**Hand-over after the visit to the medicine distribution centre**

Their pickers push carts along the shelves, and items end up in the wrong tote. They want an order-picking cart robot: a self-driving cart that goes with the picker, carries and weighs nine totes, and has a work table, a hand scanner, a screen and a tablet. It needs no arm or lift. They and their sister sites will take 50 a year.

- The totes are theirs: 430 x 245 x 205 mm, with a stacking foot of 414 x 229 x 12. Each must lift out from either long side without moving another.
- Payload is 80 kg in all, about 9 kg a tote. A change of 1 g in any tote must show.
- The table is for standing work, 0.8 to 1.05 m high. It takes 150 N and reads the radio tags of packs laid on it.
- At most 1,350 mm long, 620 wide with every cord, and 1,500 high. It must turn round within a 1.6 m circle.
- 85 kg with empty totes, so that one person can push a dead one.
- At least 1 m/s, and 10 hours on a charge.
- It charges itself at their docks: two sprung contacts 312 mm apart, 89 above the floor, 25 A.
- Dry indoor concrete. It rolls over joints of 4 mm, and any one wheel may stand 8 mm high or low.
- A sideways push of 100 N at the top totes must not tip it, even empty.
- People walk all round it, so ISO 3691-4 applies. They want a stop button at each end.
- Their technicians have hand tools only. Battery and drives must come out with the rack in place.

Cost matters, but this is a middle-priced machine, not a cheap one. We are a sheet-metal and machine shop: at 50 a year there is no money for moulds or press tools, and welding hours are short.

## Design

**Nine totes in a narrow aisle**

Two totes abreast would block each other's way out to one side, so they stand in single rows, across the cart. Two shelves would need five totes in a row: 5 x 256 = 1,280 mm, which leaves no room for a table. Four shelves would add 380 mm and pass 1,500 high. Three shelves of three fit. At a pitch of 380, about 105 mm stays free above each tote for hands.

The table goes at the front, 925 high, with the screens above it. Corner posts would need cross beams at every shelf. Instead, four 30 x 30 uprights stand in pairs at the ends, only 90 mm apart, in line with the beams under the scales. Totes lift out to left or right. The price is a rack that is slender sideways.

**Six wheels, three pivots**

It must turn on the spot, so two driven wheels sit on a 440 mm track at mid-length, with four castors round them. On a rigid base, an uneven floor would lift the drive wheels. Springs would keep them down, but let a tall rack sway and disturb the scales.

Instead, each drive wheel shares a rocker with the rear castor behind it. The pivot is 175 mm behind the axle and 135 ahead of the castor, so the wheel takes about 135/310 = 44% of the rocker's load, or 38 to 49% as the castor swivels. With both front castors bolted to the base there would be four supports, and a twisted floor would unload one diagonal. They share an axle that swings on a fore-and-aft pin, so the base rests on three pivots.

The rockers swing 2.9 degrees each way, enough for a drive wheel 12 mm out of plane. The front axle swings 1.7 degrees until a rubber pad meets the bridge: 360 x sin 1.72° = 10.8 mm between its castors. More swing would cost stability.

Rocker arms are 12.7 mm 6061 plate, laser-cut, with three bores finished in one set-up. Their pivot blocks are milled from one piece, so that both cheeks line up. Rockers and front axle turn on 12 mm stainless pins in plastic bushes.

**Torque, grip and bearings**

Loaded, it weighs about 180 kg. Driving off at 1.3 m/s² takes 234 N, or 8.8 N m a wheel at 75 mm radius, plus about 1.3 N m of rolling drag. A 200 W servo motor gives 0.64 x 20 x 0.9 = 11.5 N m through a 20:1 gearbox, and 30 at peak. At 3,000 rpm the wheel turns at 150 rpm, which is 1.18 m/s.

An in-line unit won't fit: the motor with brake and encoder is 129 mm long, and a 55 mm gearbox makes 184, against 174 from arm to centre line. So the gearbox is right-angled and the motor slopes up toward the front.

At their largest share, 38% of the weight, the drive wheels bear about 335 N each. Each hangs 54 mm outside the outer of two 6004 bearings, 30 apart, which sees 335 x 84/30 = 940 N. A side force of 0.6 x 335 = 200 N at the tread adds 200 x 75/30 = 500 N. Three times both makes 4.3 kN, against a static rating of about 5. Grip limits braking, not torque, so the drivers ramp at 1.3 m/s² and it stops in 1.18²/2.6 = 0.54 m.

**A welded tub, and a rack on two bars**

The base is one folded tub of 3 mm S235, with channels welded across it. Tabs and slots locate most of them, which saves fixtures and welding hours. Bores that must line up are reamed after welding.

Two cross members carry four posts, and these carry two aluminium sills of 25.4 x 31.75. The uprights bolt to the sills' ends. The gap that the posts leave is the scanning slot for two lidars.

A single foot screw would be the very axis about which the rack sways. A push of 100 N at 1,300 high puts 98 N m on the feet, 25 on each. A gusset therefore takes a second M8, 35 mm above the first: about 700 N on each screw. At a friction of 0.15 that takes 4.7 kN of an M8's usual 16 kN preload.

**One scale under each tote**

A scale in the table would not show which tote an item went into. One cell for a whole shelf would need three times the capacity, and its least step would grow with it. So each tote has its own 15 kg single-point cell with a least step of 0.75 g. Cell, channels and tray make a stack 38 mm high. Five set screws per scale stop overloads; they are set under test weights, because folded sheet won't hold such gaps by itself.

**Table and screens**

Metal would screen the tag reader, so the table top is routed ABS with a 5 mm skin over it. The rest is welded 5052 sheet. The tablet tilts on two torque hinges, 2.4 N m together; a 10 N tap at its lower edge asks 1.1, and its own weight about 0.4 more.

**Seeing, stopping and power**

The two slot lidars scan 272 mm above the floor and would miss a person lying down. A third looks 7 degrees downward through the front shell, and its scan falls from 203 mm high at the shell to 80 at 1 m. The table overhangs the shell by 308 mm, which leaves 692 for a 0.54 m stop. The 150 mm to spare are 0.13 s at full speed. Lidar and controller may need longer, so forward speed must be capped at 1.0 m/s and the safety controller must trip at 1.05, neither of which is set yet: 1.05²/2.6 = 0.424 m leaves about 0.25 s, to be checked against their data. Pressure edges at both ends can't replace this forward, as the table reaches 294 mm beyond the front one. A safety controller cuts the drives and drops the brakes.

The 25.6 V, 50 Ah battery lies low behind the axle. At an average of 100 W it lasts 1,280/100 = 12.8 hours. A held button lifts the brakes, so that a stopped robot can be pushed. With a flat battery it works only while a hand charger is plugged in. So that a flat one can be pushed from anywhere, each cart needs a current-limited portable pack that has the same plug, which isn't in the model yet.

Motor leads hang free from the tub's wall, since the rockers swing. The main loom runs down the middle under the cross members, and the console's leads rise between the front uprights behind a cover. Loops let each weighing board slide out.

**Made fifty at a time**

Most pieces are laser-cut and folded from a few sheet thicknesses, with inside radii mostly equal to the sheet. Sills and profiles are sawn and tapped. Small covers are printed in PETG. Motors, castors, drive wheels, lidars, load cells and screens are bought.

**Building and servicing**

The tub is welded and coated first. Front axle, rockers and drives follow, then electronics, lid, posts and sills. The rack goes up shelf by shelf, then table and console, and last the shells and battery. With the tail cover off, the battery slides out to the rear. With the shells off, wheels, gearmotors and drivers should come out through openings in the tub's walls, under the standing rack.

**Check against the brief**

- Length 1,191 of 1,350, height 1,336 of 1,500, width 559 of 620 with the scanner's cord: met.
- Turning circle 1.42 m of 1.6, set by the table's front corners: met.
- Totes out from either side: met, as 13 mm of lift clears the trays' lips, though the pick lights face right only.
- Mass: missed. The pieces add up to about 100 kg with totes, against 85. Nothing cheap sheds 15 kg, and a lighter cart tips sooner: would you accept slightly over 100?
- Payload 80 kg: to be tested.
- Weighing to 1 g: to be tested; the cell's step is 0.75 g.
- Table 925 high, within 800 to 1,050: met. Reading tags wherever a pack lies on it, and its 150 N: to be tested.
- Speed 1.18 m/s, 1.0 once capped, against 1: met. Ten hours: 12.8 estimated, to be tested.
- Dock contacts: pads at 312 centres, 89 high, fused at 32 A for the 25: met. But do your contacts reach 12 mm past the bumper's face?
- One wheel 8 mm out: met, 12 at a drive wheel and 9 at the front axle with both castors swivelled inward (300 x sin 1.72°); a rear castor uses at most 1.6 of its rocker's 2.9 degrees.
- Joints of 4 mm: to be tested rolling, where I expect 5. From a standstill: missed, as grip runs out at about 3. There the computer must make it back off and take a run, to be programmed and tested. In reverse: missed too, as 0.1 m/s gives hardly any run; larger castors have to be worked out.
- 100 N at the top totes: missed, as no safe margin is shown. With castors swivelled inward, 979 x 150/1,300 = 113 N. That is a thin margin, and the cart already leans 1.7 degrees at about 70 N, which eats into it. The castors must stand further apart on a wider, heavier base. How much of the free 61 mm that takes has to be worked out from the lean.
- ISO 3691-4: to be assessed. In reverse the safety controller must hold the speed to 0.1 m/s, not the model's 0.3, because the 25 mm rear edge alone finds someone lying behind. At 0.3 m/s a stop of 0.3²/2.6 = 35 mm would outrun it; at 0.1 it takes 4 mm, and 10 more if the controls take 0.1 s. Whether the edge gives that much must be checked.
- Stop buttons at both ends, 1,268 and 1,136 high: met.
- Battery out under the rack, 200 wide through 203: met. Gearmotors: not shown; their way out through the 92 x 165 openings has to be traced.
- Going with the picker and docking by itself: software still to be written and tested.
- Cost and welding hours: not costed. Moulds and press tools: none needed.

The model that follows lacks the wider base. Without that, both speed limits and the run-up at joints set in the controls, the portable pack, the larger castors and a yes to the mass we won't release it.

design.py (build123d, millimetres) builds the pieces and their assembly, and ends with product, the parts list, where each made piece names the folder of its shop programs. Its other words: bodies: what moves as one, the first standing still; joins: how the copies of a body hold; joints: a tree, each at 0 in the pose drawn; holds_by: the pair that keeps a setting, or hand, or load; stops: copies that meet at the end of a range; couples: gears, screws, belts and cables; rolls: how it runs on the floor; cables: drawn only; order: each copy with the way it comes from, and how far; show: about six seconds of the product at work; along: threaded on before the wire is fixed; prop: only held or worked on; carries: the load of its use; yearly: how many are made in a year; spec: the ratings, loads, sizes and flows of such a product; drives: what moves each axis; tools: tool points with their payload; unit: two parts of one bought reducer or screw. Part 1 of 5:

FILE: design.py
"""Order-picking cart robot: differential drive, nine weighed totes, work table and two screens.
x runs across, y lengthwise with the table at -y (the front), z up from the floor."""
import math
from functools import cache

from build123d import *


# ---------------------------------------------------------------- stock and standard holes
T_SKIN, T_PANEL, T_FRAME, T_PLATE, T_BAR, T_NUT_PLATE, T_BLOCK = 1.9, 2.28, 3.04, 4.76, 6.35, 7.94, 12.7
PITCH = {3: 0.5, 4: 0.7, 5: 0.8, 6: 1.0, 8: 1.25}
CLEAR = {3: 3.4, 4: 4.5, 5: 5.5, 6: 6.6, 8: 9.0}
TAP_DRILL = {3: 2.5, 4: 3.3, 5: 4.2, 6: 5.0, 8: 6.8}
SINK = {3: 6.72, 4: 8.96, 5: 11.2, 8: 17.92}  # ISO 10642 heads
SNUG, TAB_PLAY = 0.2, 0.2  # on a hole that locates its screw or dowel, and on a slot for a tab
STANDOFF_HOLE, CLINCH_HOLE = 4.2, {4: 5.4, 5: 6.4}  # self-clinching M3 standoff and nuts
BOARD_T, BOARD_HOLE, BOARD_STANDOFF = 1.6, 3.2, 10
SIDES = (-1, 1)

# ---------------------------------------------------------------- base
BASE_W, BASE_L, BASE_R = 510, 780, 50
SHELL_Z0, SHELL_Z1, SHELL_SEAM = 28, 258, 0.6
SHELL_SCREWS = [(y, z) for y in (320, 125) for z in (115, 190)]  # from the middle, height
VENT_Y, VENT_Z, VENT_SLOT, VENT_SLOTS, VENT_PITCH = 202, 158, (22, 4.5), 10, 7
LIGHT_X, LIGHT_Z, LIGHT_W, LIGHT_L, LIGHT_SCREWS, LIGHT_STANDOFF = 85, 176, 12, 84, 100, 8
LIGHT_BOARD = (20, 112)
SCAN_Z, SCAN_SLOT = 203, (98, 12)
BUMPER, BUMPER_H, BUMPER_Z, BUMPER_LUG_H, BUMPER_LUG_T = (426, 14, 196), 20, 20, 26, 6  # length, depth, lugs from the middle
BUMPER_LUGS = [(s * BUMPER[2], BUMPER_Z + BUMPER_LUG_H) for s in SIDES]
BUMPER_LEAD_X, BUMPER_LEAD_H = 170, 15
WALL_X = BASE_W / 2 - T_SKIN  # outer face of the tub
INNER_X = WALL_X - T_FRAME
FLOOR_Z, FLOOR_Y, WALL_Y = 30, (-210, 200), 338
FLOOR_TOP = FLOOR_Z + T_FRAME
NOSE_Y, NOSE_X, NOSE_D, NOSE_TOP, TONGUE_X = T_SKIN - BASE_L / 2, BASE_W / 2 - BASE_R, 24, 58, 80  # the floor runs on between the castors and backs the bumper
WELL_X, WELL_Y, WHEEL_DOOR = (45, 190), (-85, 36, 74), (80, 158)  # the floor is open under the drives, and each wall lets its wheel out
MOTOR_DOOR = (-232, -140, 50, 215)  # a gearmotor comes out here with lid and rack in place
DRIVER_DOOR, DRIVER_KEY_HOLE = (137, 228, 146, 222), 12  # each servo driver faces this opening behind the rear shell, and comes out through it
HAND_DOOR = (248, 306, 60, 222)  # at the rear castor
CASTOR_ARCH = (-262, 64)  # each wall's foot is cut back to this y and height, clear of a front castor that rises while it swivels
TIE_Y, TIE_Z = (-100, -30, 30, 80), (170, 222)  # slots for cable ties
LID_Z, LID_GAP, LID_SCREW_X, LID_FLANGE = 251, 0.5, 200, (360, 20)
LID_TOP = LID_Z + T_PANEL
MEMBER_W, MEMBER_H, MEMBER_TAB, NUT_PLATE = 50, 26, 30, (134, 34)
POST_Y, POST_D = 210, 30
OUTER_POST_X, OUTER_POST_D = 160, 16  # they prop the top plate, inside the blind quarters of both upper lidars
RACK_Z, SILL, SILL_DROP = 300, (25.4, 31.75), 1.75  # foot of the uprights; the sills are flat bar, and reach that much lower
SILL_BORE, SILL_BORES = 18, [0, *(s * (54 + 26 * k) for s in SIDES for k in range(6))]  # lightening, between the posts
TOP_Z = RACK_Z - SILL_DROP - T_PLATE  # underside of the top plate
POST_L = TOP_Z - LID_TOP
TOP_PLATE = (506, 776, 48)
TOP_STRIP, TOP_SCREW_Y, TOP_THREAD = 46, 365, 13  # its ends are screwed up to the sills
HARNESS_Y, HARNESS_HOLE, LEAD_HOLE = (-290, 350), 32, 8
LIDAR_AT, LIDAR_BODY, LIDAR_H, LIDAR_HEAD, LIDAR_HEAD_H = (175, 315), 60, 47, 54, 38
LIDAR_SCREWS, LIDAR_HANGER, LIDAR_FEET = 40, 66, 92
LIDAR_Z = LID_Z - 1 - LIDAR_H
# A third lidar looks down through the slot between the light bars: its scan is 144 high 0.48 m ahead, and 80 high at the end of its 1 m field.
LIDAR_SCAN, LOW_TILT, LOW_SETBACK, LOW_STAND = 69, 7, 32, (72, 35, 18)  # scan above its base; the stand's width, bend and foot
LOW_LIDAR = Pos(0, -BASE_L / 2, SCAN_Z) * Rot(LOW_TILT, 0, 0) * Pos(0, LOW_SETBACK, -LIDAR_SCAN)
LOW_TOE, LOW_BEND = ((LOW_LIDAR * Pos(0, y, 0)).position for y in (-LIDAR_BODY / 2, LOW_STAND[1]))
AERIAL_AT, AERIAL, AERIAL_STUD = (150, -300), (48, 14), 12  # lies below the scan plane

# ---------------------------------------------------------------- castors
CASTOR_X, CASTOR_Y, BRIDGE_W, BRIDGE_H = 180, (-290, 310), 96, 22
CASTOR_D, CASTOR_W, CASTOR_H, CASTOR_OFF = 75, 25, 100, 30  # wheel, tread, height, trail
CASTOR_PL, CASTOR_PW, CASTOR_T, CASTOR_HX, CASTOR_HY, CASTOR_HOLE = 77, 67, 2.5, 61.5, 51.5, 8.2
CASTOR_HUB, CASTOR_AXLE, CASTOR_RACE, CASTOR_RH = 32, 8, 50, 9
SEAT, SEAT_TAB = (76, 86), (30, 5)  # plate under the rocker's tail, and the rocker's tab in it
SEAT_TOP = CASTOR_H + T_BAR

# ---------------------------------------------------------------- drive modules
# On each side one rocker carries the drive wheel and the rear castor, so the robot stands on all six wheels without springs.
# The pivots lie so far back that, however it is loaded, the front castors stay down to 2.6 m/s2: twice the drivers' ramp, and more than
# the rated torque or a grip of 0.6 can give. The drive wheels bear 26 to 38% of the weight.
WHEEL_D, WHEEL_W, TRACK, RIM_D, DISH_D, WEB_T, HUB_D = 150, 40, 440, 138, 128, 8, 32
AXLE_Z = WHEEL_D / 2
SHAFT_D, SHOULDER, SHAFT_END = 16, 14, 47  # gearbox shaft h7, from its mounting face
KEY_W, KEY_L, KEY_AT, KEYWAY_SHAFT, KEYWAY_HUB = 5, 28, 31, 3, 2.3  # DIN 6885 A 5 x 5
CAP_D, CAP_T = 25, 4
ARM_X = CASTOR_X - T_BLOCK / 2  # inner face of the arm, on which the gearbox seats
HUB_END, HUB_OUT = (ARM_X + x - TRACK / 2 for x in (SHOULDER, SHAFT_END + 1))  # from the wheel's middle
GEAR_D, GEAR_SPIGOT, GEAR_PCD, GEAR_L, GEAR_INPUT, MOTOR_FACE, MOTOR_RISE, RATIO = 60, 40, 52, 55, 85, 58, 40, 20
MOTOR_L, BRAKE_L, ENCODER_L = 72, 35, 22
MOTOR_PLUGS, PLUG_H = {"power": 112, "brake": 146, "encoder": 174}, 12  # along the motor
BEARING_AT, BEARING_SIZE, SEAL_D = (-14, -44), (20, 42, 12), 32  # 6004
BEAM_Y, BEAM_TAB, BEAM_TAB_X = 142, 20, 110
BEAM_TOP = FLOOR_TOP + BRIDGE_H
PIVOT_Y, PIVOT_H, PIVOT_D, PIN_PLAY, BUSH_OD = 175, 29, 12, 0.04, 14
PIVOT_Z = BEAM_TOP + PIVOT_H
TRAVEL_Y, TRAVEL_BORE, TRAVEL_HOLE = 115, 18, 24  # a second pin stands in a wide rubber bush of the arm, which ends its travel softly
ROCK = 2 * math.degrees(math.asin((TRAVEL_BORE - PIVOT_D + PIN_PLAY) / 4 / (PIVOT_Y - TRAVEL_Y)))
SLEEVE_L, SLEEVE_D, SLEEVE_COLLAR, END_PLAY = 60, 22, 25, 0.1
SLEEVE_IN, SLEEVE_OUT = (SLEEVE_L - T_BLOCK) / 2, (SLEEVE_L + T_BLOCK) / 2  # from the arm's inner face
BUSH_L, BUSH_FLANGE, BUSH_T = 9, 20, 1
BLOCK_GAP = SLEEVE_L + 2 * (BUSH_T + END_PLAY)
BLOCK_W, BLOCK_Y, BLOCK_H, BLOCK_BASE, BLOCK_SCREWS, BLOCK_THREAD = BLOCK_GAP + 2 * T_BLOCK, (95, 191), 43, 7, 60, 11
BLOCK_DOWEL = (6, 10)  # ISO 2338
PIN_GRIP = BLOCK_W + END_PLAY  # between the circlips
CLIP_T, CLIP_GROOVE, CLIP_SLOT, CLIP_EDGE = 1, 11.5, 1.1, 2  # DIN 471 12 x 1

# ---------------------------------------------------------------- front axle
# Both front castors are on an axle that swings on a fore-and-aft pin inside the bridge. With the rockers' two, the tub rests on three pivots,
# so a twisted floor takes no load off a drive wheel. Two pads end the swing early, and give the tall rack the castors' full track against tipping.
BRIDGE_TOP, BRIDGE_DEPTH, BRIDGE_TAB, BELLY_X = 118, (47, 28), 20, 30  # the flanges' depth at the pin and at the ends; they taper from BELLY_X outward
BRIDGE_WINDOW, BOLT_ROOM, NUT_ROOM = (50, 125, 50), 18, (-39, -16)  # from x to x, and width; holes over the castors' bolts; a notch at each wall's clinch nut, from y to y
FRONT_AXLE_L, FRONT_AXLE_W, FRONT_AXLE_DEPTH, FRONT_AXLE_WINDOW = 442, 82, (34, 16), (40, 125, 36)
FRONT_AXLE_TOP = CASTOR_H + T_FRAME
ROLL_Z, ROLL_PLAY, PIN_PLATE, AXLE_PAD = 85, 0.8, (80, 22), (36, 30, 6)  # the end play takes up the bridge's bends
AXLE_SLEEVE_D, AXLE_SLEEVE_HOLE, PIN_PILOT = 18.9, 19, 8  # a rod through the pilot holes holds the pin plates for welding
AXLE_SLEEVE_L, AXLE_PIN_GRIP = BRIDGE_W - 2 * (T_FRAME + BUSH_T) - ROLL_PLAY, BRIDGE_W + 2 * T_FRAME + ROLL_PLAY
PAD_EDGE = Vector(CASTOR_X + AXLE_PAD[0] / 2, FRONT_AXLE_TOP + AXLE_PAD[2] - ROLL_Z)  # from the pin
ROLL = math.degrees(math.asin((BRIDGE_TOP - T_FRAME - ROLL_Z) / PAD_EDGE.length) - math.atan2(PAD_EDGE.Y, PAD_EDGE.X))

# ---------------------------------------------------------------- battery, tail and electronics
BATTERY, BATTERY_Y, BATTERY_PLAY, BATTERY_LIP = (200, 330, 90), 52, 1.5, 40  # it slides in from the rear, up to BATTERY_Y
BATTERY_Z, BATTERY_END = BEAM_TOP + T_SKIN, BATTERY_Y + BATTERY[1]
BATTERY_TRAY_X = BATTERY[0] / 2 + BATTERY_PLAY + T_SKIN
BATTERY_PEGS, PEG_D, BATTERY_SCREWS = [(s * 30, BATTERY_Z + 24) for s in SIDES], 10, [(s * 78, BATTERY_END + 22) for s in SIDES]
BATTERY_POWER, BATTERY_CAN = (64, BATTERY_Z + 69), (-72, BATTERY_Z + 69)  # sockets in its rear face
TRAY_PILOTS = [(s * 80, BEAM_Y) for s in SIDES]  # pins through these hold the battery tray on the beam for welding
TAIL_X, TAIL_Y, TAIL_Z, TAIL_FOOT, TAIL_SHELF, TAIL_DOOR = 200, 466, (32, 150), 25, 30, 112  # the tail carries the rear bumper out past the uprights
TAIL_SCREWS = [(s * 184, TAIL_Y - 20) for s in SIDES]
REAR_BUMPER = (2 * TAIL_X, 25, 183)
REAR_BUMPER_LUGS = [(s * REAR_BUMPER[2], TAIL_Z[0] + BUMPER_LUG_H) for s in SIDES]
CHARGE_X, DOCK_Z, DOCK_BLOCK, DOCK_SCREWS, CHARGE_PAD, CHARGE_SEAT = 156, 89, (76, 44), 58, (40, 34, 6), 4  # the dock's sprung contacts reach them over the bumper
PAD_SLEEVE_D, PAD_SLEEVE_HOLE, PAD_COLLAR, PAD_HOLE, LUG_T, WASHER_T = 10, 10.5, (14, 6), 26, 1, 1
PAD_LUG_TURN = 35  # downward, so that the lead clears the block's screw
CHARGE_SOCKET = (-CHARGE_X, 127)  # for a hand charger
DIODE, DIODE_AT, DIODE_SCREWS = (56, 26, 16), (CHARGE_X, 126), [(s * 22, 0) for s in SIDES]  # inside the tail, over the plus pad
MOUNT_X, MOUNT_D, MOUNT_H, MOUNT_STUD = (100, 107), 20, 20, 12  # ahead of the bridge and behind it
MOUNT_LUG_W, MOUNT_REACH, MOUNT_TAB, SOCKET_ROOM = 22, 14, 12, 22
PANEL_W, PANEL_Y = 470, (206, 372)
MOUNT_Z = CASTOR_H + T_FRAME
PANEL_Z = MOUNT_Z + MOUNT_H
PANEL_TOP = PANEL_Z + T_PLATE
BULKHEAD_Y, BULKHEAD_Z, BULKHEAD_STEP = POST_Y + MEMBER_W / 2, (151, 244), (137, 196)  # the rear plate stands upright; its right end passes under the lidar
BULKHEAD_BACK = BULKHEAD_Y + T_PLATE
BULKHEAD_SCREWS = [(x, 233) for x in (-222, -185, 129)]
DRIVER_X, DRIVER_Z, DRIVER_FOOT, DRIVER_ROW = 156, 187, 28, (64, 12, 16, 27)  # a terminal row's length and width, and its middle
BRACKET_SCREWS = [(s * (DRIVER_X - DRIVER_FOOT), DRIVER_Z + z) for s in SIDES for z in (-28, 28)]
EAR_T = 3  # mounting ears of the bought units
UNITS = {  # middles, body, fixing holes from the middle
    "Computer": ([(-172, -287)], (110, 126, 50), [(x, y) for x in (-40, 40) for y in (-70, 70)]),
    "Radio": ([(172, -250)], (84, 70, 26), [(-49, 0), (49, 0)]),
    "Inertial sensor": ([(82, -235)], (30, 30, 14), [(0, -22), (0, 22)]),
    "Branch fuses": ([(132, -330)], (44, 56, 34), [(0, -34), (0, 34)]),
    "Speaker": ([(192, -330)], (52, 40, 30), [(0, -27), (0, 27)]),
    "Servo driver": ([(160, DRIVER_Z)], (104, 70, 32), [(x, y) for x in (-58, 58) for y in (-24, 24)]),  # y and z, on either side
}
FRONT_UNITS = ("Computer", "Radio", "Inertial sensor", "Branch fuses", "Speaker")
DIN_X, DIN_Z, DIN_L, DIN_SCREWS = -24, 198, 296, 270  # top-hat rail EN 60715, 35 x 7.5
DIN_UNITS = {  # width and height, from left to right
    "Converter": (32, 88), "Safety controller": (67.5, 88), "Brake relay": (22.5, 88), "Fuse block": (36, 66), "Charge relay": (22.5, 72),
    "Charge fuse": (18, 66), "Main fuse": (27, 72), "Plus bar": (28, 56), "Minus bar": (28, 56),
}
DIN_AT = {name: DIN_X - DIN_L / 2 + 3 + sum(v + 1 for v, _ in list(DIN_UNITS.values())[:k]) + w / 2 for k, (name, (w, _)) in enumerate(DIN_UNITS.items())}
CONTROL_BOARD, CONTROL_HOLES, CONTROL_AT = (110, 70), (100, 60), (0, -258)
CONTROL_PLUGS = {"supply": (36, 28), "drives": (20, 28), "fan": (2, 28), "charge": (-14, 28), "computer": (-34, 28),
                 "left light": (-34, -28), "shelves": (0, -28), "right light": (34, -28)}
SOCKET_Y, SOCKET_Z = (-48, -24, 0, 24, 48), (13, 31)  # in the computer's side
FAN_AT, FAN_SIZE, FAN_T, FAN_HOLES, GRILLE_Z = (-204, 190), 60, 25, 50, 205
SWITCH_AT, SWITCH_Y, SWITCH_SCREWS = (160, 177), BASE_L / 2 - T_SKIN - 0.5, [(208, z) for z in (165, 187)]
PANEL_HOLE, BUTTON_HOLE = 22.3, 19.2

# ---------------------------------------------------------------- rack
PROFILE, PROFILE_SLOT, PROFILE_LIP, PROFILE_ROOM, PROFILE_DEPTH = 30, 8.2, 2.1, 16.6, 9  # 30 x 30, slot 8
RACK_X, RACK_Y, SHELF_PITCH, SHELVES = 45, 445, 380, 3
SPINE_L, SPINE_THREAD = 2 * RACK_Y - PROFILE, 20
UPRIGHT_L = (SHELVES - 1) * SHELF_PITCH + PROFILE
JOINT_BORE, JOINT_DEPTH = 14.5, 10
GUSSET_L, GUSSET_SCREW_Z, GUSSET_BOLT_Y, GUSSET_THREAD = 40, 20, 31, 17  # its screw above the sill, its bolt from the upright, and the depth of both their threads
RACK_FACE, RACK_SIDE = RACK_Y + PROFILE / 2, RACK_X + PROFILE / 2
LEVELS = [RACK_Z + k * SHELF_PITCH for k in range(SHELVES)]  # undersides of the spines
DECKS = [z + PROFILE + T_PANEL for z in LEVELS]  # top faces
DECK = (490, 776, 45)
TOTE_PITCH = 256
BAYS = [-TOTE_PITCH, 0, TOTE_PITCH]
DECK_WINDOW, DECK_WINDOW_X, DECK_CABLE_HOLE, SILL_THREAD = (100, 170, 20), 120, (0, -TOTE_PITCH / 2), 14
# A scale: a channel on the deck, the load cell between two grooved plates, and a second channel under the tray.
SCALE_BASE, SCALE_SCREWS, WEIGH_BEAM, CHANNEL_END = (392, 84, 22), 56, (410, 56, 25), 15
CELL, CELL_SCREWS, LOW_HEAD = (130, 30, 22), (106, 15), (10, 1.5)
CELL_PLATE, CELL_SEAT, CELL_GROOVE, CELL_GAP, CELL_DOWEL, CELL_DOWEL_X = (100, 42), 28, (CELL[1] + 0.06, 2), 0.8, (4, 6), 17
CELL_TAIL = T_BAR - CELL_GROOVE[1] - CELL_GAP
CELL_Z = T_PANEL + T_BAR - CELL_GROOVE[1]  # above the deck
BEAM_UNDER = CELL_Z + CELL[2] + T_BAR - CELL_GROOVE[1]
TRAY_H = BEAM_UNDER + T_FRAME
RACK_HOLE, DECK_HOLE, TIE_X = 7, 7.5, 180  # coarse M6 holes in base and deck, for the sills' fixed threads and the coat; two screws tie each base's ends to the deck
# Five set screws stop overloads, as (x, y, gap). With the tray on, each is run down from above until it just bears under a test weight:
# the one at the cell's loaded end under 17 kg in the middle, those at the ends and the long edges under 12 kg set 150 or 60 toward them.
OVERLOAD_L, BEAM_STOPS, EDGE_STOPS = 35, [(71, 0, 0.4), (-189, 0, 1.8), (189, 0, 0.9)], [(RACK_X, s * 106, 2) for s in SIDES]
TOTE_FOOT, TRAY_PLAY, TRAY_LIP, TRAY_FLARE = (414, 229, 12), 1.5, 13, 60  # the flared lips lead the tote's stacking foot in
TRAY_WINDOW, TRAY_WINDOW_X = (100, 164, 20), 130
TOTE, TOTE_WALL, TOTE_RIM, TOTE_RIM_H, HAND_HOLE, HAND_HOLE_Z = (428, 243, 205), 3, (432, 249), 44, (80, 34), 102
TOTE_RIVETS = [(s * 191, z) for s in SIDES for z in (26, 64, 102)]
RAIL_L, RAIL_FOOT, RAIL_IN, RAIL_OUT, RAIL_H, RAIL_SKIRT = 760, 198, 224, 257, 50, 20
RAIL_SCREWS, RAIL_LEAD = [(208, y) for y in (-356, -128, 128, 356)], (-176, 14)
STRIP_Z, STRIP_SLOT, STRIP_SCREWS = 33, (150, 3.5), (-360, -342, 342, 360)
STRIP_FLOAT = 1  # the front screws locate the pick lights; the rear ones have this much more room either way, in slots under their heads
WEIGH_BOARD, WEIGH_HOLES, WEIGH_AT = (70, 120), (60, 110), (-146, -TOTE_PITCH / 2)  # it hangs face down in a hood, between two scales
HOOD_X, HOOD_W, HOOD_H, HOOD_WALL, HOOD_BOSS, HOOD_LEAD_X = (-226, -80), 82, 28, 2, (7, 8), -216
HOOD_SCREWS = [(HOOD_X[0] - 7, WEIGH_AT[1] + s * 25) for s in SIDES]  # beside the trays
WEIGH_Z = HOOD_H - HOOD_WALL - HOOD_BOSS[1]
WEIGH_LEAD_Z = WEIGH_Z - BOARD_T - 3
CELL_PLUGS, BUS_PLUGS = (-30, 0, 30), (-12, 12)  # along the board's right and front edges
REAR_PANEL_Z, REAR_PANEL_SCREWS, REAR_STOP_Y, REAR_SHELF = (1004, 1095), (1022, 1052), 428, 60
BUTTON_X, BUTTON_Z = 14, 1022  # reset and brake release
STOP_COVER, STOP_COVER_WALL, STOP_COVER_SCREWS = (39, 47, 50.5), 2, [(s * 25, 0) for s in SIDES]

# ---------------------------------------------------------------- column, table and console
FOOT_W, FOOT_FRONT, FOOT_BACK, FOOT_Z0, FOOT_Z1, FOOT_SCREW, FOOT_NUT_Z = 214, -488, -410, 301, 368, (-426, 322), 334
COLUMN_W, COLUMN_STANDOFF = 90, 20
COLUMN_BACK = -RACK_FACE - T_PLATE
COLUMN_FRONT = COLUMN_BACK - COLUMN_STANDOFF - T_SKIN
COLUMN_FACE_SCREWS, COLUMN_EDGE_SCREWS = [(s * 21, 378) for s in SIDES], [(s * 53, z) for s in SIDES for z in (376, 426)]
HEAD_FRONT, HEAD_BACK, HEAD_Z, HEAD_SCREWS = -500, -432, 710, (728, 845)
RACK_FIT, SHIM = 1, (24, 16)  # table bracket and screen frame stand this far off each upright, for bends, welds and coats; slotted shims fill what is left
TABLE_W, TABLE_FRONT, TABLE_BACK, TABLE_R, TABLE_LEDGE = 488, -698, -503, 127, -468
TABLE_Z0, TABLE_SEAM, TABLE_Z1, TABLE_LIP = 865, 918, 925, 933
TOP_JOINT = 1.6  # seams in the top's edge, where its corners begin
TOP_T, TOP_SKIN, TOP_RIM, TABLE_SCREW_Y, TABLE_SCREW_Z, TABLE_CABLE_Z = 19, 5, 12, -543, 912, 886
TOP_GAP, TOP_SEAL, TABLE_SLOT = 2, (3, 10), 6.5  # a foam strip round the top's spigot takes up 1 either way in the welded wall, and slots take the screws
TABLE_LEADS = [(s * 8, TABLE_CABLE_Z) for s in SIDES]  # the tag reader's supply and data
CAMERA, CAMERA_SCREWS, CAMERA_Y, CAMERA_TILT, CAMERA_DROP, CAMERA_FOOT = (90, 25, 25), 45, -580, 30, 20, (124, 26)  # it hangs under the table and looks down the aisle
CAMERA_LEAD_Z, CAMERA_HOLE = 852, 16  # its lead and plug pass through the table's bracket
RFID, RFID_AT, RFID_SCREWS = (166, 80, 18), (102, -618), [(-76, -20), (76, -20)]
FRAME_FRONT, FRAME_Z, FRAME_SCREWS = -534, 940, (960, 1050)
SCREEN, SCREEN_Z, SCREEN_GLASS, VESA = (292, 190, 22), 1049, (234, 154), 75  # VESA 75
PORT_HOLE, TABLET_PORT, FRAME_GROMMET = 26, 14, (-498, 992)  # for the screens' leads
CRADLE_W, CRADLE_Z, CRADLE_LIP = 200, (948, 1100), 15
HINGE_Z, HINGE_X, HINGE_DROP, LEAN, LEAN_FORWARD, LEAN_BACK, TILT_PAD_X = 1268, 35, 5, 25, 23, 45, 46
HINGE_L, HINGE_W, HINGE_T, HINGE_K, HINGE_PIN, HINGE_SPLIT, HINGE_HOLES = 40, 40, 5.5, 11, 5, 24.8, 25
HINGE_Y = FRAME_FRONT + T_SKIN + HINGE_K / 2
BUMP_PAD, PAD_TIP = (20, 8), 16.8
TILT_PAD_Z = HINGE_Z - PAD_TIP / 2 - ((HINGE_Y - FRAME_FRONT + BUMP_PAD[1]) * math.cos(math.radians(LEAN_FORWARD)) - HINGE_K / 2) / math.sin(math.radians(LEAN_FORWARD))
TABLET, TABLET_UP, TABLET_GLASS = (262, 172, 9), -20, (232, 148)  # its middle lies below the hinge
GRIP_X, GRIP_Y, GRIP_H, GRIP_LIP = (59, 150), (-122, -48), 13, 5
GRIP_SCREWS = [(75, -114), (141, -62)]
STOP_AT, STOP_Y, STOP_ARM, STOP_EAR = (-172, 1268), -447, 60, 84
STOP_SCREWS = [(s * (STOP_EAR - 9), z) for s in SIDES for z in (1252, 1284)]
SCANNER_PLATE_X, SCANNER_PLATE_Y, SCANNER_SCREWS = (124, 256), (-532, -346), [(138, -360), (178, -360)]
STAND_AT, STAND_TURN, STAND_SCREW, HANDLE_LEAN, CORD_AT = (211, -444), -112, 40, 25, (-26, 27)
BOTTLE_AT = (-72, -592)


# ================================================================ modelling helpers
def bent(points, t, r=None):
    """Section of bent sheet. The points run along one face, the metal lies to their left, r is the inside radius."""
    r, path = r or t, [Vector(p) for p in points]
    ways = [(b - a).normalized() for a, b in zip(path, path[1:])]
    normals = [Vector(-w.Y, w.X) for w in ways]
    mitres = [normals[0], *((a + b) / (1 + a.dot(b)) for a, b in zip(normals, normals[1:])), normals[-1]]
    other = [p + m * t for p, m in zip(path, mitres)]
    with BuildSketch() as section:
        Polygon(*path, *other[::-1], align=None)
        for p, q, a, b in zip(path[1:], other[1:], ways, ways[1:]):
            inside, outside = (q, p) if a.cross(b).Z > 0 else (p, q)
            fillet(section.vertices().sort_by_distance(inside)[0], r)
            fillet(section.vertices().sort_by_distance(outside)[0], r + t)
    return section.sketch


def wrapped(circles):
    """Outline that runs anticlockwise round circles (u, v, r); a negative r is a hollow corner."""
    lines = []
    for (u0, v0, r0), (u1, v1, r1) in zip(circles, circles[1:] + circles[:1]):
        way = Vector(u1 - u0, v1 - v0)
        out = way.normalized().rotate(Axis.Z, -math.degrees(math.acos((r0 - r1) / way.length)))
        lines.append((Vector(u0, v0) + out * r0, Vector(u1, v1) + out * r1))
    with BuildSketch() as outline:
        with BuildLine():
            for (a, b), (c, _) in zip(lines, lines[1:] + lines[:1]):
                Line(a, b)
                TangentArc(b, c, tangent=b - a)
        make_face()
    return outline.sketch


def rect(u0, u1, v0, v1, r=0):
    """A rectangle between its edges, with round corners."""
    with BuildSketch() as outline:
        with Locations(((u0 + u1) / 2, (v0 + v1) / 2)):
            RectangleRounded(abs(u1 - u0), abs(v1 - v0), r) if r else Rectangle(abs(u1 - u0), abs(v1 - v0))
    return outline.sketch


def centred(w, h, r=0, at=(0, 0)):
    return rect(at[0] - w / 2, at[0] + w / 2, at[1] - h / 2, at[1] + h / 2, r)


def shape(points, r=0):
    """A polygon with round corners."""
    with BuildSketch() as outline:
        Polygon(*points, align=None)
        if r:
            fillet(outline.vertices(), r)
    return outline.sketch


def slots(spots, length, width, turn=0):
    with BuildSketch() as outline:
        with Locations(*spots):
            SlotOverall(length, width, rotation=turn)
    return outline.sketch


def rounds(spots, d):
    with BuildSketch() as outline:
        with Locations(*spots):
            Circle(d / 2)
    return outline.sketch


def along(axis, sketch, start, end, mode=Mode.ADD):
    """Extrudes a sketch from start to end along x (drawn in y, z), y (drawn in x, z) or z (drawn in x, y)."""
    start, end = sorted((start, end))
    plane, way = {"x": (Plane.YZ.offset(start), (1, 0, 0)), "y": (Plane.XZ.offset(-start), (0, 1, 0)), "z": (Plane.XY.offset(start), (0, 0, 1))}[axis]
    extrude(plane * sketch, amount=end - start, dir=way, mode=mode)


def cut(axis, sketch, start=-2000, end=2000):
    along(axis, sketch, start, end, Mode.SUBTRACT)


def holes(axis, spots, d, start=-2000, end=2000):
    cut(axis, rounds(spots, d), start, end)


def at(point, way=(0, 0, 1), across=None):
    """A place whose z points that way."""
    return Plane(origin=point, x_dir=across or ((0, 1, 0) if abs(Vector(way).X) > 0.9 else (1, 0, 0)), z_dir=way).location


def blind_threads(places, d, depth):
    """Tapped holes that go down from the places; the drill runs three pitches further."""
    with Locations(*places):
        Cylinder(d / 2, depth, align=HANGING, mode=Mode.SUBTRACT)
        Cylinder(TAP_DRILL[d] / 2, depth + 3 * PITCH[d], align=HANGING, mode=Mode.SUBTRACT)


def countersinks(places, d):
    with Locations(*places):
        CounterSinkHole(CLEAR[d] / 2, SINK[d] / 2, counter_sink_angle=90)


def turned(profile):
    """Revolves (r, z) points about z."""
    revolve(Plane.XZ * shape(profile), Axis.Z)


def grid(du, dv, middle=(0, 0)):
    return [(middle[0] + a * du / 2, middle[1] + b * dv / 2) for a in SIDES for b in SIDES]


def moved(spots, by):
    return [(u + by[0], v + by[1]) for u, v in spots]


STANDING, HANGING = (Align.CENTER, Align.CENTER, Align.MIN), (Align.CENTER, Align.CENTER, Align.MAX)
UP, DOWN, FRONT, REAR, LEFT, RIGHT = (0, 0, 1), (0, 0, -1), (0, -1, 0), (0, 1, 0), (-1, 0, 0), (1, 0, 0)

# hole patterns that two pieces share
POSTS, SCALE_HOLES = grid(2 * RACK_X, 2 * POST_Y), grid(2 * RACK_X, SCALE_SCREWS)
DECK_SCREWS = sorted(p for y in BAYS for p in moved(SCALE_HOLES, (0, y)))
LID_SCREWS = grid(2 * LID_SCREW_X, 2 * POST_Y)
OUTER_POSTS, TOP_SCREWS = grid(2 * OUTER_POST_X, 2 * POST_Y), grid(2 * RACK_X, 2 * TOP_SCREW_Y)
HARNESS_HOLES = [(0, y) for y in HARNESS_Y]
LIDARS = [(s * LIDAR_AT[0], s * LIDAR_AT[1]) for s in SIDES]
SHELL_HOLES = [(s * y, z) for s in SIDES for y, z in SHELL_SCREWS]
BASE_TIES = [(s * TIE_X, y) for y in BAYS for s in SIDES]
DECK_NUTS = RAIL_SCREWS + SCANNER_SCREWS + BASE_TIES + HOOD_SCREWS
HANGER_HOLES = [(s * LIDAR_FEET / 2, 0) for s in SIDES]
BLOCK_HOLES, BLOCK_DOWELS = grid(BLOCK_GAP + T_BLOCK, BLOCK_SCREWS, (0, BEAM_Y)), [(0, BEAM_Y + s * BLOCK_SCREWS / 2) for s in SIDES]
BEAM_HOLES, BEAM_DOWELS = ([p for s in SIDES for p in moved(spots, (s * CASTOR_X, 0))] for spots in (BLOCK_HOLES, BLOCK_DOWELS))
BEAM_TABS = grid(2 * BEAM_TAB_X, BRIDGE_W - T_FRAME, (0, BEAM_Y))
CASTOR_HOLES, FRONT_CASTOR_HOLES = grid(CASTOR_HY, CASTOR_HX), grid(CASTOR_HX, CASTOR_HY)  # the front castors' plates lie along their axle
FRONT_AXLE_HOLES = [p for s in SIDES for p in moved(FRONT_CASTOR_HOLES, (s * CASTOR_X, 0))]
MOUNTS = [(s * x, CASTOR_Y[0] + e * (BRIDGE_W / 2 + MOUNT_REACH)) for s in SIDES for e, x in zip(SIDES, MOUNT_X)]
CELL_HOLES = [(-CELL_SCREWS[0] / 2, s * CELL_SCREWS[1] / 2) for s in SIDES]  # at the fixed end
WEIGH_BOSSES = grid(*WEIGH_HOLES[::-1], WEIGH_AT)
DOCK_HOLES = [(s * CHARGE_X + e * DOCK_SCREWS / 2, DOCK_Z) for s in SIDES for e in SIDES]
LIGHT_HOLES = [(0, s * LIGHT_SCREWS / 2) for s in SIDES]
LOW_FEET = [(s * 25, LOW_BEND.Y + LOW_STAND[2] - 7) for s in SIDES]
CAMERA_FEET = [(s * (CAMERA_FOOT[0] / 2 - 8), CAMERA_Y - CAMERA_FOOT[1] + 9) for s in SIDES]
DIN_HOLES = [(DIN_X + s * DIN_SCREWS / 2, DIN_Z) for s in SIDES]
GEAR_HOLES = [Vector(GEAR_PCD / 2, 0).rotate(Axis.Z, 45 + 90 * k) for k in range(4)]
STAND_HOLE = Vector(STAND_AT) + Vector(STAND_SCREW, 0).rotate(Axis.Z, STAND_TURN)


def unit_holes(*names):
    """Fixing holes of bought units in the plate that carries them."""
    return [p for name in names for m in UNITS[name][0] for p in moved(UNITS[name][2], m)]


# ================================================================ chassis
def make_chassis_tub():
    """Floor, both side walls and the bumper's backing from one sheet; z = 0 is the floor that the robot stands on."""
    with BuildPart() as tub:
        along("y", bent([(-WALL_X, LID_Z), (-WALL_X, FLOOR_Z), (WALL_X, FLOOR_Z), (WALL_X, LID_Z)], T_FRAME), -WALL_Y, WALL_Y)
        along("x", bent([(NOSE_Y, NOSE_TOP), (NOSE_Y, FLOOR_Z), (-WALL_Y, FLOOR_Z)], T_FRAME), -NOSE_X, NOSE_X)
        cut("z", rect(-BASE_W, BASE_W, FLOOR_Y[1], BASE_L), 0, FLOOR_TOP + 5)  # room for the castors to swivel
        for s in SIDES:
            cut("z", rect(s * TONGUE_X, s * BASE_W, NOSE_Y + NOSE_D, FLOOR_Y[0], 60), 0, FLOOR_TOP + 5)
            for x, y in zip(WELL_X, WELL_Y[1:]):
                cut("z", rect(s * x, s * BASE_W, WELL_Y[0], y, 8), 0, FLOOR_TOP)
            cut("x", rect(WELL_Y[0], WHEEL_DOOR[0], -50, WHEEL_DOOR[1], 20), s * (INNER_X - 16), s * BASE_W)
            cut("x", rect(-BASE_L, CASTOR_ARCH[0], 0, CASTOR_ARCH[1], 15), s * INNER_X, s * BASE_W)
            cut("z", rect(s * 110, s * 220, -185, -110, 15))
            cut("z", rect(s * WELL_X[0], s * 170, 54, 82, 10))
        for window in ((-35, 35, -335, -125), (-25, 25, -85, 70), (-95, 95, BEAM_Y - 32, BEAM_Y + 32)):  # lightening
            cut("z", rect(*window, 15))
        holes("z", BEAM_HOLES, 14)  # a key reaches the pivot blocks' screws
        holes("z", MOUNTS, SOCKET_ROOM)  # and a socket the rubber mounts' nuts
        for tab in BEAM_TABS:
            cut("z", centred(BEAM_TAB + TAB_PLAY, T_FRAME + TAB_PLAY, 0, tab))
        cut("x", centred(2 * T_FRAME, BRIDGE_TAB + TAB_PLAY, 0, (-WALL_Y, BRIDGE_TOP - BRIDGE_DEPTH[1] + BRIDGE_TAB / 2)))  # the bridge's tabs slide in from the front
        for s in SIDES:
            cut("x", centred(MEMBER_TAB + TAB_PLAY, 2 * T_FRAME, 0, (s * POST_Y, LID_Z)))  # the cross members' tabs lie in these
        cut("x", rect(*MOTOR_DOOR, 20))
        cut("x", rect(*HAND_DOOR, 20))
        cut("x", rect(*DRIVER_DOOR, 8))  # the air comes in here too
        holes("x", [p for p in unit_holes("Servo driver") if p[0] < DRIVER_DOOR[0]], DRIVER_KEY_HOLE)
        cut("x", slots([(y, z) for y in TIE_Y for z in TIE_Z], 10, 4))
        holes("x", SHELL_HOLES, CLINCH_HOLE[4])
        holes("y", BUMPER_LUGS, CLINCH_HOLE[4], NOSE_Y, NOSE_Y + T_FRAME)
        cut("y", centred(12, 24, 0, (BUMPER_LEAD_X, FLOOR_Z)), NOSE_Y, NOSE_Y + 10)  # for the bumper's lead
    return tub.part


def channel(width, height):
    """Section of a cross beam, open below, with its top at v = 0."""
    return bent([(width / 2, -height), (width / 2, 0), (-width / 2, 0), (-width / 2, -height)], T_FRAME)


def bellied_channel(half, width, depths, window):
    """Features that the bridge and the front axle share: a channel that is deepest at the pin, with a window on either side of it."""
    (middle, end), (near, far, across) = depths, window
    along("x", channel(width, middle), -half, half)
    for s in SIDES:
        cut("y", shape([(s * BELLY_X, -middle), (s * half, -middle), (s * half, -end)]))
        cut("z", rect(s * near, s * far, -across / 2, across / 2, 15))


def make_castor_bridge():
    """Welded between the tub's walls, over the front axle; its top is z = 0."""
    front, end = -BRIDGE_W / 2, BRIDGE_DEPTH[1]
    with BuildPart() as bridge:
        bellied_channel(INNER_X, BRIDGE_W, BRIDGE_DEPTH, BRIDGE_WINDOW)
        holes("z", [p for p in FRONT_AXLE_HOLES if abs(p[0]) < CASTOR_X or p[1] > 0], BOLT_ROOM)
        for s in SIDES:
            cut("z", rect(s * (CASTOR_X + (CASTOR_HX - BOLT_ROOM) / 2), s * BASE_W, *NUT_ROOM, 8))  # the fourth bolt's head stands in this notch
            along("y", rect(s * INNER_X, s * WALL_X, -end, BRIDGE_TAB - end), front, front + T_FRAME)
            for e, x in zip(SIDES, MOUNT_X):
                cut("y", centred(MOUNT_TAB + TAB_PLAY, T_FRAME + TAB_PLAY, 0, (s * x, MOUNT_Z - T_FRAME / 2 - BRIDGE_TOP)), 0, e * BRIDGE_W)
        holes("y", [(0, ROLL_Z - BRIDGE_TOP)], PIVOT_D)  # H7
    return bridge.part


def make_pin_plate():
    """Doubles a flange of the bridge at the axle's pin; both plates and both flanges are reamed in line after welding."""
    with BuildPart() as plate:
        along("z", slots([(0, 0)], *PIN_PLATE), 0, T_FRAME)
        holes("z", [(0, 0)], PIVOT_D)  # H7
    return plate.part


def make_mount_lug():
    """Carries a rubber mount at the origin; its tab, toward +y, stands in a flange of the bridge, and it is welded from below."""
    with BuildPart() as lug:
        along("z", rounds([(0, 0)], MOUNT_LUG_W), -T_FRAME, 0)
        along("z", rect(-MOUNT_LUG_W / 2, MOUNT_LUG_W / 2, 0, MOUNT_REACH), -T_FRAME, 0)
        along("z", centred(MOUNT_TAB, 2 * T_FRAME, 0, (0, MOUNT_REACH)), -T_FRAME, 0)
        holes("z", [(0, 0)], CLEAR[6])
    return lug.part


def make_pivot_beam():
    """Stands on the floor, with four tabs in its slots; drawn about the robot's own origin."""
    corner = T_FRAME + 1
    with BuildPart() as beam:
        along("x", Pos(BEAM_Y, BEAM_TOP) * channel(BRIDGE_W, BRIDGE_H), -INNER_X, INNER_X)
        for s in SIDES:  # clear of the tub's bends
            cut("y", shape([(s * (INNER_X - corner), FLOOR_TOP), (s * INNER_X, FLOOR_TOP), (s * INNER_X, FLOOR_TOP + corner)]))
        for tab in BEAM_TABS:
            along("z", centred(BEAM_TAB, T_FRAME, 0, tab), FLOOR_Z, FLOOR_TOP)
        holes("z", BEAM_HOLES + TRAY_PILOTS, CLEAR[6])
        holes("z", BEAM_DOWELS, BLOCK_DOWEL[0])  # H7
        cut("z", centred(120, 50, 20, (0, BEAM_Y)))
    return beam.part


def make_cross_member():
    with BuildPart() as member:
        along("x", channel(MEMBER_W, MEMBER_H), -INNER_X, INNER_X)
        along("z", centred(2 * WALL_X, MEMBER_TAB), -T_FRAME, 0)
        holes("y", moved(BULKHEAD_SCREWS, (0, -LID_Z)), CLINCH_HOLE[5], 0, MEMBER_W)  # used on the rear one
        holes("z", [(s * RACK_X, 0) for s in SIDES], CLEAR[8])
        holes("z", [(s * x, 0) for s in SIDES for x in (LID_SCREW_X, OUTER_POST_X)], CLINCH_HOLE[5])
    return member.part


def make_nut_plate():
    with BuildPart() as plate:
        along("z", centred(*NUT_PLATE, 4), 0, T_NUT_PLATE)
        holes("z", [(s * RACK_X, 0) for s in SIDES], 8)
        cut("z", slots([(0, 0)], 52, 16))
    return plate.part


def make_battery_tray():
    """Guides the battery in, and carries the tail; its front wall takes the battery's pegs."""
    x, front, top = BATTERY_TRAY_X, BATTERY_Y - T_SKIN, BEAM_TOP + BATTERY_LIP
    with BuildPart() as tray:
        along("y", bent([(-x, top), (-x, BEAM_TOP), (x, BEAM_TOP), (x, top)], T_SKIN), BATTERY_Y + 4, TAIL_Y)
        along("x", bent([(front, top), (front, BEAM_TOP), (BATTERY_Y + 4, BEAM_TOP)], T_SKIN), -50, 50)
        holes("y", BATTERY_PEGS, PEG_D + 0.5)
        holes("z", TRAY_PILOTS, CLEAR[6])
        holes("z", BATTERY_SCREWS, CLINCH_HOLE[5])
        for y0, y1 in ((75, 200), (220, 385)):
            cut("z", rect(-60, 60, y0, y1, 20))
    return tray.part

def make_tail_plate():
    """Welded across the battery tray's end; it backs the rear bumper and the charge pads."""
    low, high = TAIL_Z
    with BuildPart() as plate:
        along("x", bent([(TAIL_Y - TAIL_FOOT, low), (TAIL_Y, low), (TAIL_Y, high), (TAIL_Y - TAIL_SHELF, high)], T_PANEL), -TAIL_X, TAIL_X)
        cut("y", centred(2 * BATTERY_TRAY_X + TAB_PLAY, high, 0, (0, BEAM_TOP + high / 2)))  # the battery's way out
        cut("y", centred(2 * TAIL_DOOR, 16, 0, (0, high)))
        holes("y", REAR_BUMPER_LUGS + DOCK_HOLES, CLINCH_HOLE[4])
        holes("y", [(s * CHARGE_X, DOCK_Z) for s in SIDES], PAD_HOLE)  # well clear of the live sleeves
        holes("y", [CHARGE_SOCKET], PANEL_HOLE)
        holes("y", moved(DIODE_SCREWS, DIODE_AT), CLEAR[4])
        holes("y", [(-BUMPER_LEAD_X, low + BUMPER_LEAD_H)], 6)
        holes("z", TAIL_SCREWS, CLINCH_HOLE[4], high - T_PANEL, high)
    return plate.part


def make_front_plate():
    with BuildPart() as plate:
        along("z", rect(-PANEL_W / 2, PANEL_W / 2, -PANEL_Y[0], -PANEL_Y[1], 15), 0, T_PLATE)
        holes("z", MOUNTS, CLEAR[6])
        holes("z", unit_holes(*FRONT_UNITS) + LOW_FEET, 4)
        holes("z", grid(*CONTROL_HOLES, CONTROL_AT), STANDOFF_HOLE)
        cut("z", centred(76, 56, 12, CONTROL_AT))
        for name in ("Computer", "Radio"):  # lightening
            (middle,), (w, d, _), _ = UNITS[name]
            cut("z", centred(w - 22, d - 22, 12, middle))
        cut("z", centred(150, 44, 12, (0, -PANEL_Y[1] + 34)))
    return plate.part


def make_rear_plate():
    """Hangs upright on the rear cross member: the drivers' brackets on its front, and the main fuses and terminals on its back, facing the rear shell."""
    x, (low, high), (step_x, step_z) = PANEL_W / 2 + 1, BULKHEAD_Z, BULKHEAD_STEP
    with BuildPart() as plate:
        along("y", shape([(-x, low), (x, low), (x, step_z), (step_x, step_z), (step_x, high), (-x, high)], 4), BULKHEAD_Y, BULKHEAD_BACK)
        holes("y", BULKHEAD_SCREWS, CLEAR[5])
        holes("y", BRACKET_SCREWS + DIN_HOLES + SWITCH_SCREWS, 4)
        cut("y", slots([(0, DIN_Z + s * 26) for s in SIDES], 190, 18))  # lightening
        holes("y", [FAN_AT], FAN_SIZE - 6)
        holes("y", grid(FAN_HOLES, FAN_HOLES, FAN_AT), CLEAR[4])
    return plate.part


def make_switch_bracket():
    """Holds the main switch just behind the rear shell, which comes off over its handle."""
    (x, z), face = SWITCH_AT, SWITCH_Y - T_PANEL
    with BuildPart() as bracket:
        along("z", bent([(x - 22, face), (x + 26, face), (x + 26, BULKHEAD_BACK), (SWITCH_SCREWS[0][0] + 10, BULKHEAD_BACK)], T_PANEL), z - 19, z + 19)
        holes("y", [SWITCH_AT], PANEL_HOLE)
        holes("y", SWITCH_SCREWS, CLEAR[4])
    return bracket.part


def make_driver_bracket():
    """Turns a servo driver toward the opening in the tub's wall; drawn on the right, and turned over on the left."""
    (y, _), (w, d, _) = UNITS["Servo driver"][0][0], UNITS["Servo driver"][1]
    with BuildPart() as bracket:
        along("z", bent([(DRIVER_X, y - w / 2 - 14), (DRIVER_X, BULKHEAD_Y), (DRIVER_X - DRIVER_FOOT - 9, BULKHEAD_Y)], T_FRAME), -d / 2, d / 2)
        holes("x", moved(unit_holes("Servo driver"), (0, -DRIVER_Z)), CLINCH_HOLE[4])
        holes("y", moved(BRACKET_SCREWS, (0, -DRIVER_Z)), CLEAR[4])
    return bracket.part


def make_lidar_stand():
    """Holds the low lidar at its tilt; drawn about the robot's own origin."""
    (width, _, foot), top = LOW_STAND, PANEL_TOP + T_SKIN
    with BuildPart() as stand:
        along("x", bent([(LOW_BEND.Y + foot, top), (LOW_BEND.Y, top), (LOW_BEND.Y, LOW_BEND.Z), (LOW_TOE.Y, LOW_TOE.Z)], T_SKIN), -width / 2, width / 2)
        holes("z", LOW_FEET, CLEAR[4])
        with Locations(*(LOW_LIDAR * Pos(s * LIDAR_SCREWS / 2, 0) for s in SIDES)):
            Hole(CLEAR[4] / 2)
    return stand.part


def make_lidar_hanger():
    half, toe, top = LIDAR_HANGER / 2, LIDAR_FEET / 2 + 9, LID_Z - LIDAR_Z
    with BuildPart() as hanger:
        along("y", bent([(toe, top), (half, top), (half, 0), (-half, 0), (-half, top), (-toe, top)], T_SKIN), -LIDAR_BODY / 2, LIDAR_BODY / 2)
        holes("z", HANGER_HOLES, CLINCH_HOLE[4])
        holes("z", [(s * LIDAR_SCREWS / 2, 0) for s in SIDES], CLEAR[4])
    return hanger.part


def spacer(d, screw):
    r, bore = d / 2, CLEAR[screw] / 2
    with BuildPart() as post:
        turned([(bore, 0), (r - 0.5, 0), (r, 0.5), (r, POST_L - 0.5), (r - 0.5, POST_L), (bore, POST_L)])
    return post.part


def make_post():
    return spacer(POST_D, 8)


def make_outer_post():
    return spacer(OUTER_POST_D, 5)


# ================================================================ rockers and front axle
def make_pivot_block():
    """A fork from one piece, so that its bores line up; it stands on z = 0, dowelled to the beam."""
    with BuildPart() as block:
        along("z", rect(-BLOCK_W / 2, BLOCK_W / 2, *BLOCK_Y), 0, BLOCK_H)
        holes("x", [(y, PIVOT_H) for y in (PIVOT_Y, TRAVEL_Y)], PIVOT_D)  # H7
        chamfer(block.edges().filter_by(GeomType.CIRCLE), 0.4)
        cut("y", rect(-BLOCK_GAP / 2, BLOCK_GAP / 2, BLOCK_BASE, BLOCK_H))
        holes("z", BLOCK_DOWELS, BLOCK_DOWEL[0])  # H7
        blind_threads([at((*p, 0), DOWN) for p in BLOCK_HOLES], 6, BLOCK_THREAD)
    return block.part


ARM_PIVOT, ARM_TRAVEL = (PIVOT_Y, PIVOT_Z - AXLE_Z), (TRAVEL_Y, PIVOT_Z - AXLE_Z)


def make_swing_arm():
    """The rocker: lies about the axle, flat in x and y, and serves on either side. Its tail lies on the castor's seat."""
    castor, seat = CASTOR_Y[1], SEAT_TOP - AXLE_Z
    with BuildPart() as arm:
        along("z", wrapped([(0, 0, 35), (55, -14, -10), (*ARM_TRAVEL, 17.5), (*ARM_PIVOT, 18), (castor - 58, seat - 10, -10), (castor + 25, seat + 6, 6), (castor - 75, seat + 14, 12)]), -T_BLOCK / 2, T_BLOCK / 2)
        along("z", centred(SEAT_TAB[0], 2 * SEAT_TAB[1], 0, (castor, seat)), -T_BLOCK / 2, T_BLOCK / 2)
        for spot, d in ((ARM_PIVOT, SLEEVE_D), ((0, 0), GEAR_SPIGOT), (ARM_TRAVEL, TRAVEL_HOLE)):  # the first two H7
            holes("z", [spot], d)
        chamfer(arm.edges().filter_by(GeomType.CIRCLE).filter_by(lambda e: e.is_closed), 0.4)
        holes("z", [p.rotate(Axis.Z, -MOTOR_RISE) for p in GEAR_HOLES], CLEAR[5])
    return arm.part


def make_castor_seat():
    with BuildPart() as seat:
        along("z", centred(*SEAT, 8), 0, T_BAR)
        cut("z", centred(T_BLOCK + TAB_PLAY, SEAT_TAB[0] + TAB_PLAY))
        holes("z", CASTOR_HOLES, CLEAR[8])
    return seat.part


def make_pivot_sleeve():
    """Its collar seats on the arm at z = 0."""
    bore, seat, lead, collar = BUSH_OD / 2, SLEEVE_D / 2 + 0.025, SLEEVE_D / 2 - 0.1, SLEEVE_COLLAR / 2
    with BuildPart() as sleeve:
        turned([(bore + 0.4, -SLEEVE_IN), (collar - 0.5, -SLEEVE_IN), (collar, 0.5 - SLEEVE_IN), (collar, 0), (seat, 0), (seat, T_BLOCK), (lead, T_BLOCK + 1),
                (lead, SLEEVE_OUT - 0.5), (lead - 0.5, SLEEVE_OUT), (bore + 0.4, SLEEVE_OUT), (bore, SLEEVE_OUT - 0.4), (bore, 0.4 - SLEEVE_IN)])
    return sleeve.part


def mirrored_shaft(half):
    """The profile of a shaft from one half of it, (r, z) from the middle outward."""
    return [(0, -half[-1][1]), *((r, -z) for r, z in half[::-1]), *half, (0, half[-1][1])]


def clipped_pin(between_clips):
    r, groove, grip = (PIVOT_D - PIN_PLAY) / 2, CLIP_GROOVE / 2, between_clips / 2
    end = grip + CLIP_SLOT + CLIP_EDGE
    with BuildPart() as pin:
        turned(mirrored_shaft([(r, grip), (groove, grip), (groove, grip + CLIP_SLOT), (r, grip + CLIP_SLOT), (r, end - 0.8), (r - 0.8, end)]))
    return pin.part


def make_pivot_pin():
    return clipped_pin(PIN_GRIP)


def make_axle_pin():
    return clipped_pin(AXLE_PIN_GRIP)


def make_front_axle():
    """Carries a castor under each end; its top is z = 0."""
    with BuildPart() as axle:
        bellied_channel(FRONT_AXLE_L / 2, FRONT_AXLE_W, FRONT_AXLE_DEPTH, FRONT_AXLE_WINDOW)
        holes("z", FRONT_AXLE_HOLES, CLEAR[8])
        holes("y", [(0, ROLL_Z - FRONT_AXLE_TOP)], AXLE_SLEEVE_HOLE)
    return axle.part


def make_axle_sleeve():
    """Welded through both flanges of the front axle, from inside the channel; its bore is then reamed H7 for the bushes."""
    bore, r, end = BUSH_OD / 2, AXLE_SLEEVE_D / 2, AXLE_SLEEVE_L / 2
    half = [(r, end - 0.5), (r - 0.5, end), (bore + 0.4, end), (bore, end - 0.4)]
    with BuildPart() as sleeve:
        turned([*half, *((u, -z) for u, z in half[::-1])])
    return sleeve.part


def make_wheel_cap():
    r = CAP_D / 2
    with BuildPart() as cap:
        turned([(CLEAR[5] / 2, 0), (r, 0), (r, CAP_T - 1), (r - 1, CAP_T), (CLEAR[5] / 2, CAP_T)])
    return cap.part


# ================================================================ covers of the base
def shell(end):
    """Half of the white skirt: a U with rolled corners, round the front (-1) or the rear (1)."""
    x, y, seam = BASE_W / 2, end * BASE_L / 2, end * SHELL_SEAM / 2
    with BuildPart() as half:
        along("z", bent([(end * x, seam), (end * x, y), (-end * x, y), (-end * x, seam)], T_SKIN, BASE_R - T_SKIN), SHELL_Z0, SHELL_Z1)
        holes("x", [(end * v, z) for v, z in SHELL_SCREWS], CLEAR[4])
        if end < 0:
            holes("y", BUMPER_LUGS, CLEAR[4])
            cut("y", slots([(BUMPER_LEAD_X, SHELL_Z0)], 22, 6, 90))  # for the bumper's lead
            cut("y", slots([(s * LIGHT_X, LIGHT_Z) for s in SIDES], LIGHT_L, LIGHT_W, 90))
            holes("y", [p for s in SIDES for p in moved(LIGHT_HOLES, (s * LIGHT_X, LIGHT_Z))], STANDOFF_HOLE)
            cut("y", centred(*SCAN_SLOT, 2, (0, SCAN_Z)))
        else:  # it carries nothing that is wired, and slides off over the tail and the main switch
            cut("x", slots([(VENT_Y + VENT_PITCH * (k - (VENT_SLOTS - 1) / 2), VENT_Z) for k in range(VENT_SLOTS)], *VENT_SLOT, 90))
            cut("y", slots([(0, GRILLE_Z + 10 * k) for k in range(-3, 4)], 120, 5))
            cut("y", centred(2 * TAIL_X + 4, 2 * TAIL_Z[1] + 5, 6))
            cut("y", slots([(SWITCH_AT[0], SWITCH_AT[1] - 22)], 88, 44, 90))
    return half.part


def make_front_shell():
    return shell(-1)


def make_rear_shell():
    return shell(1)
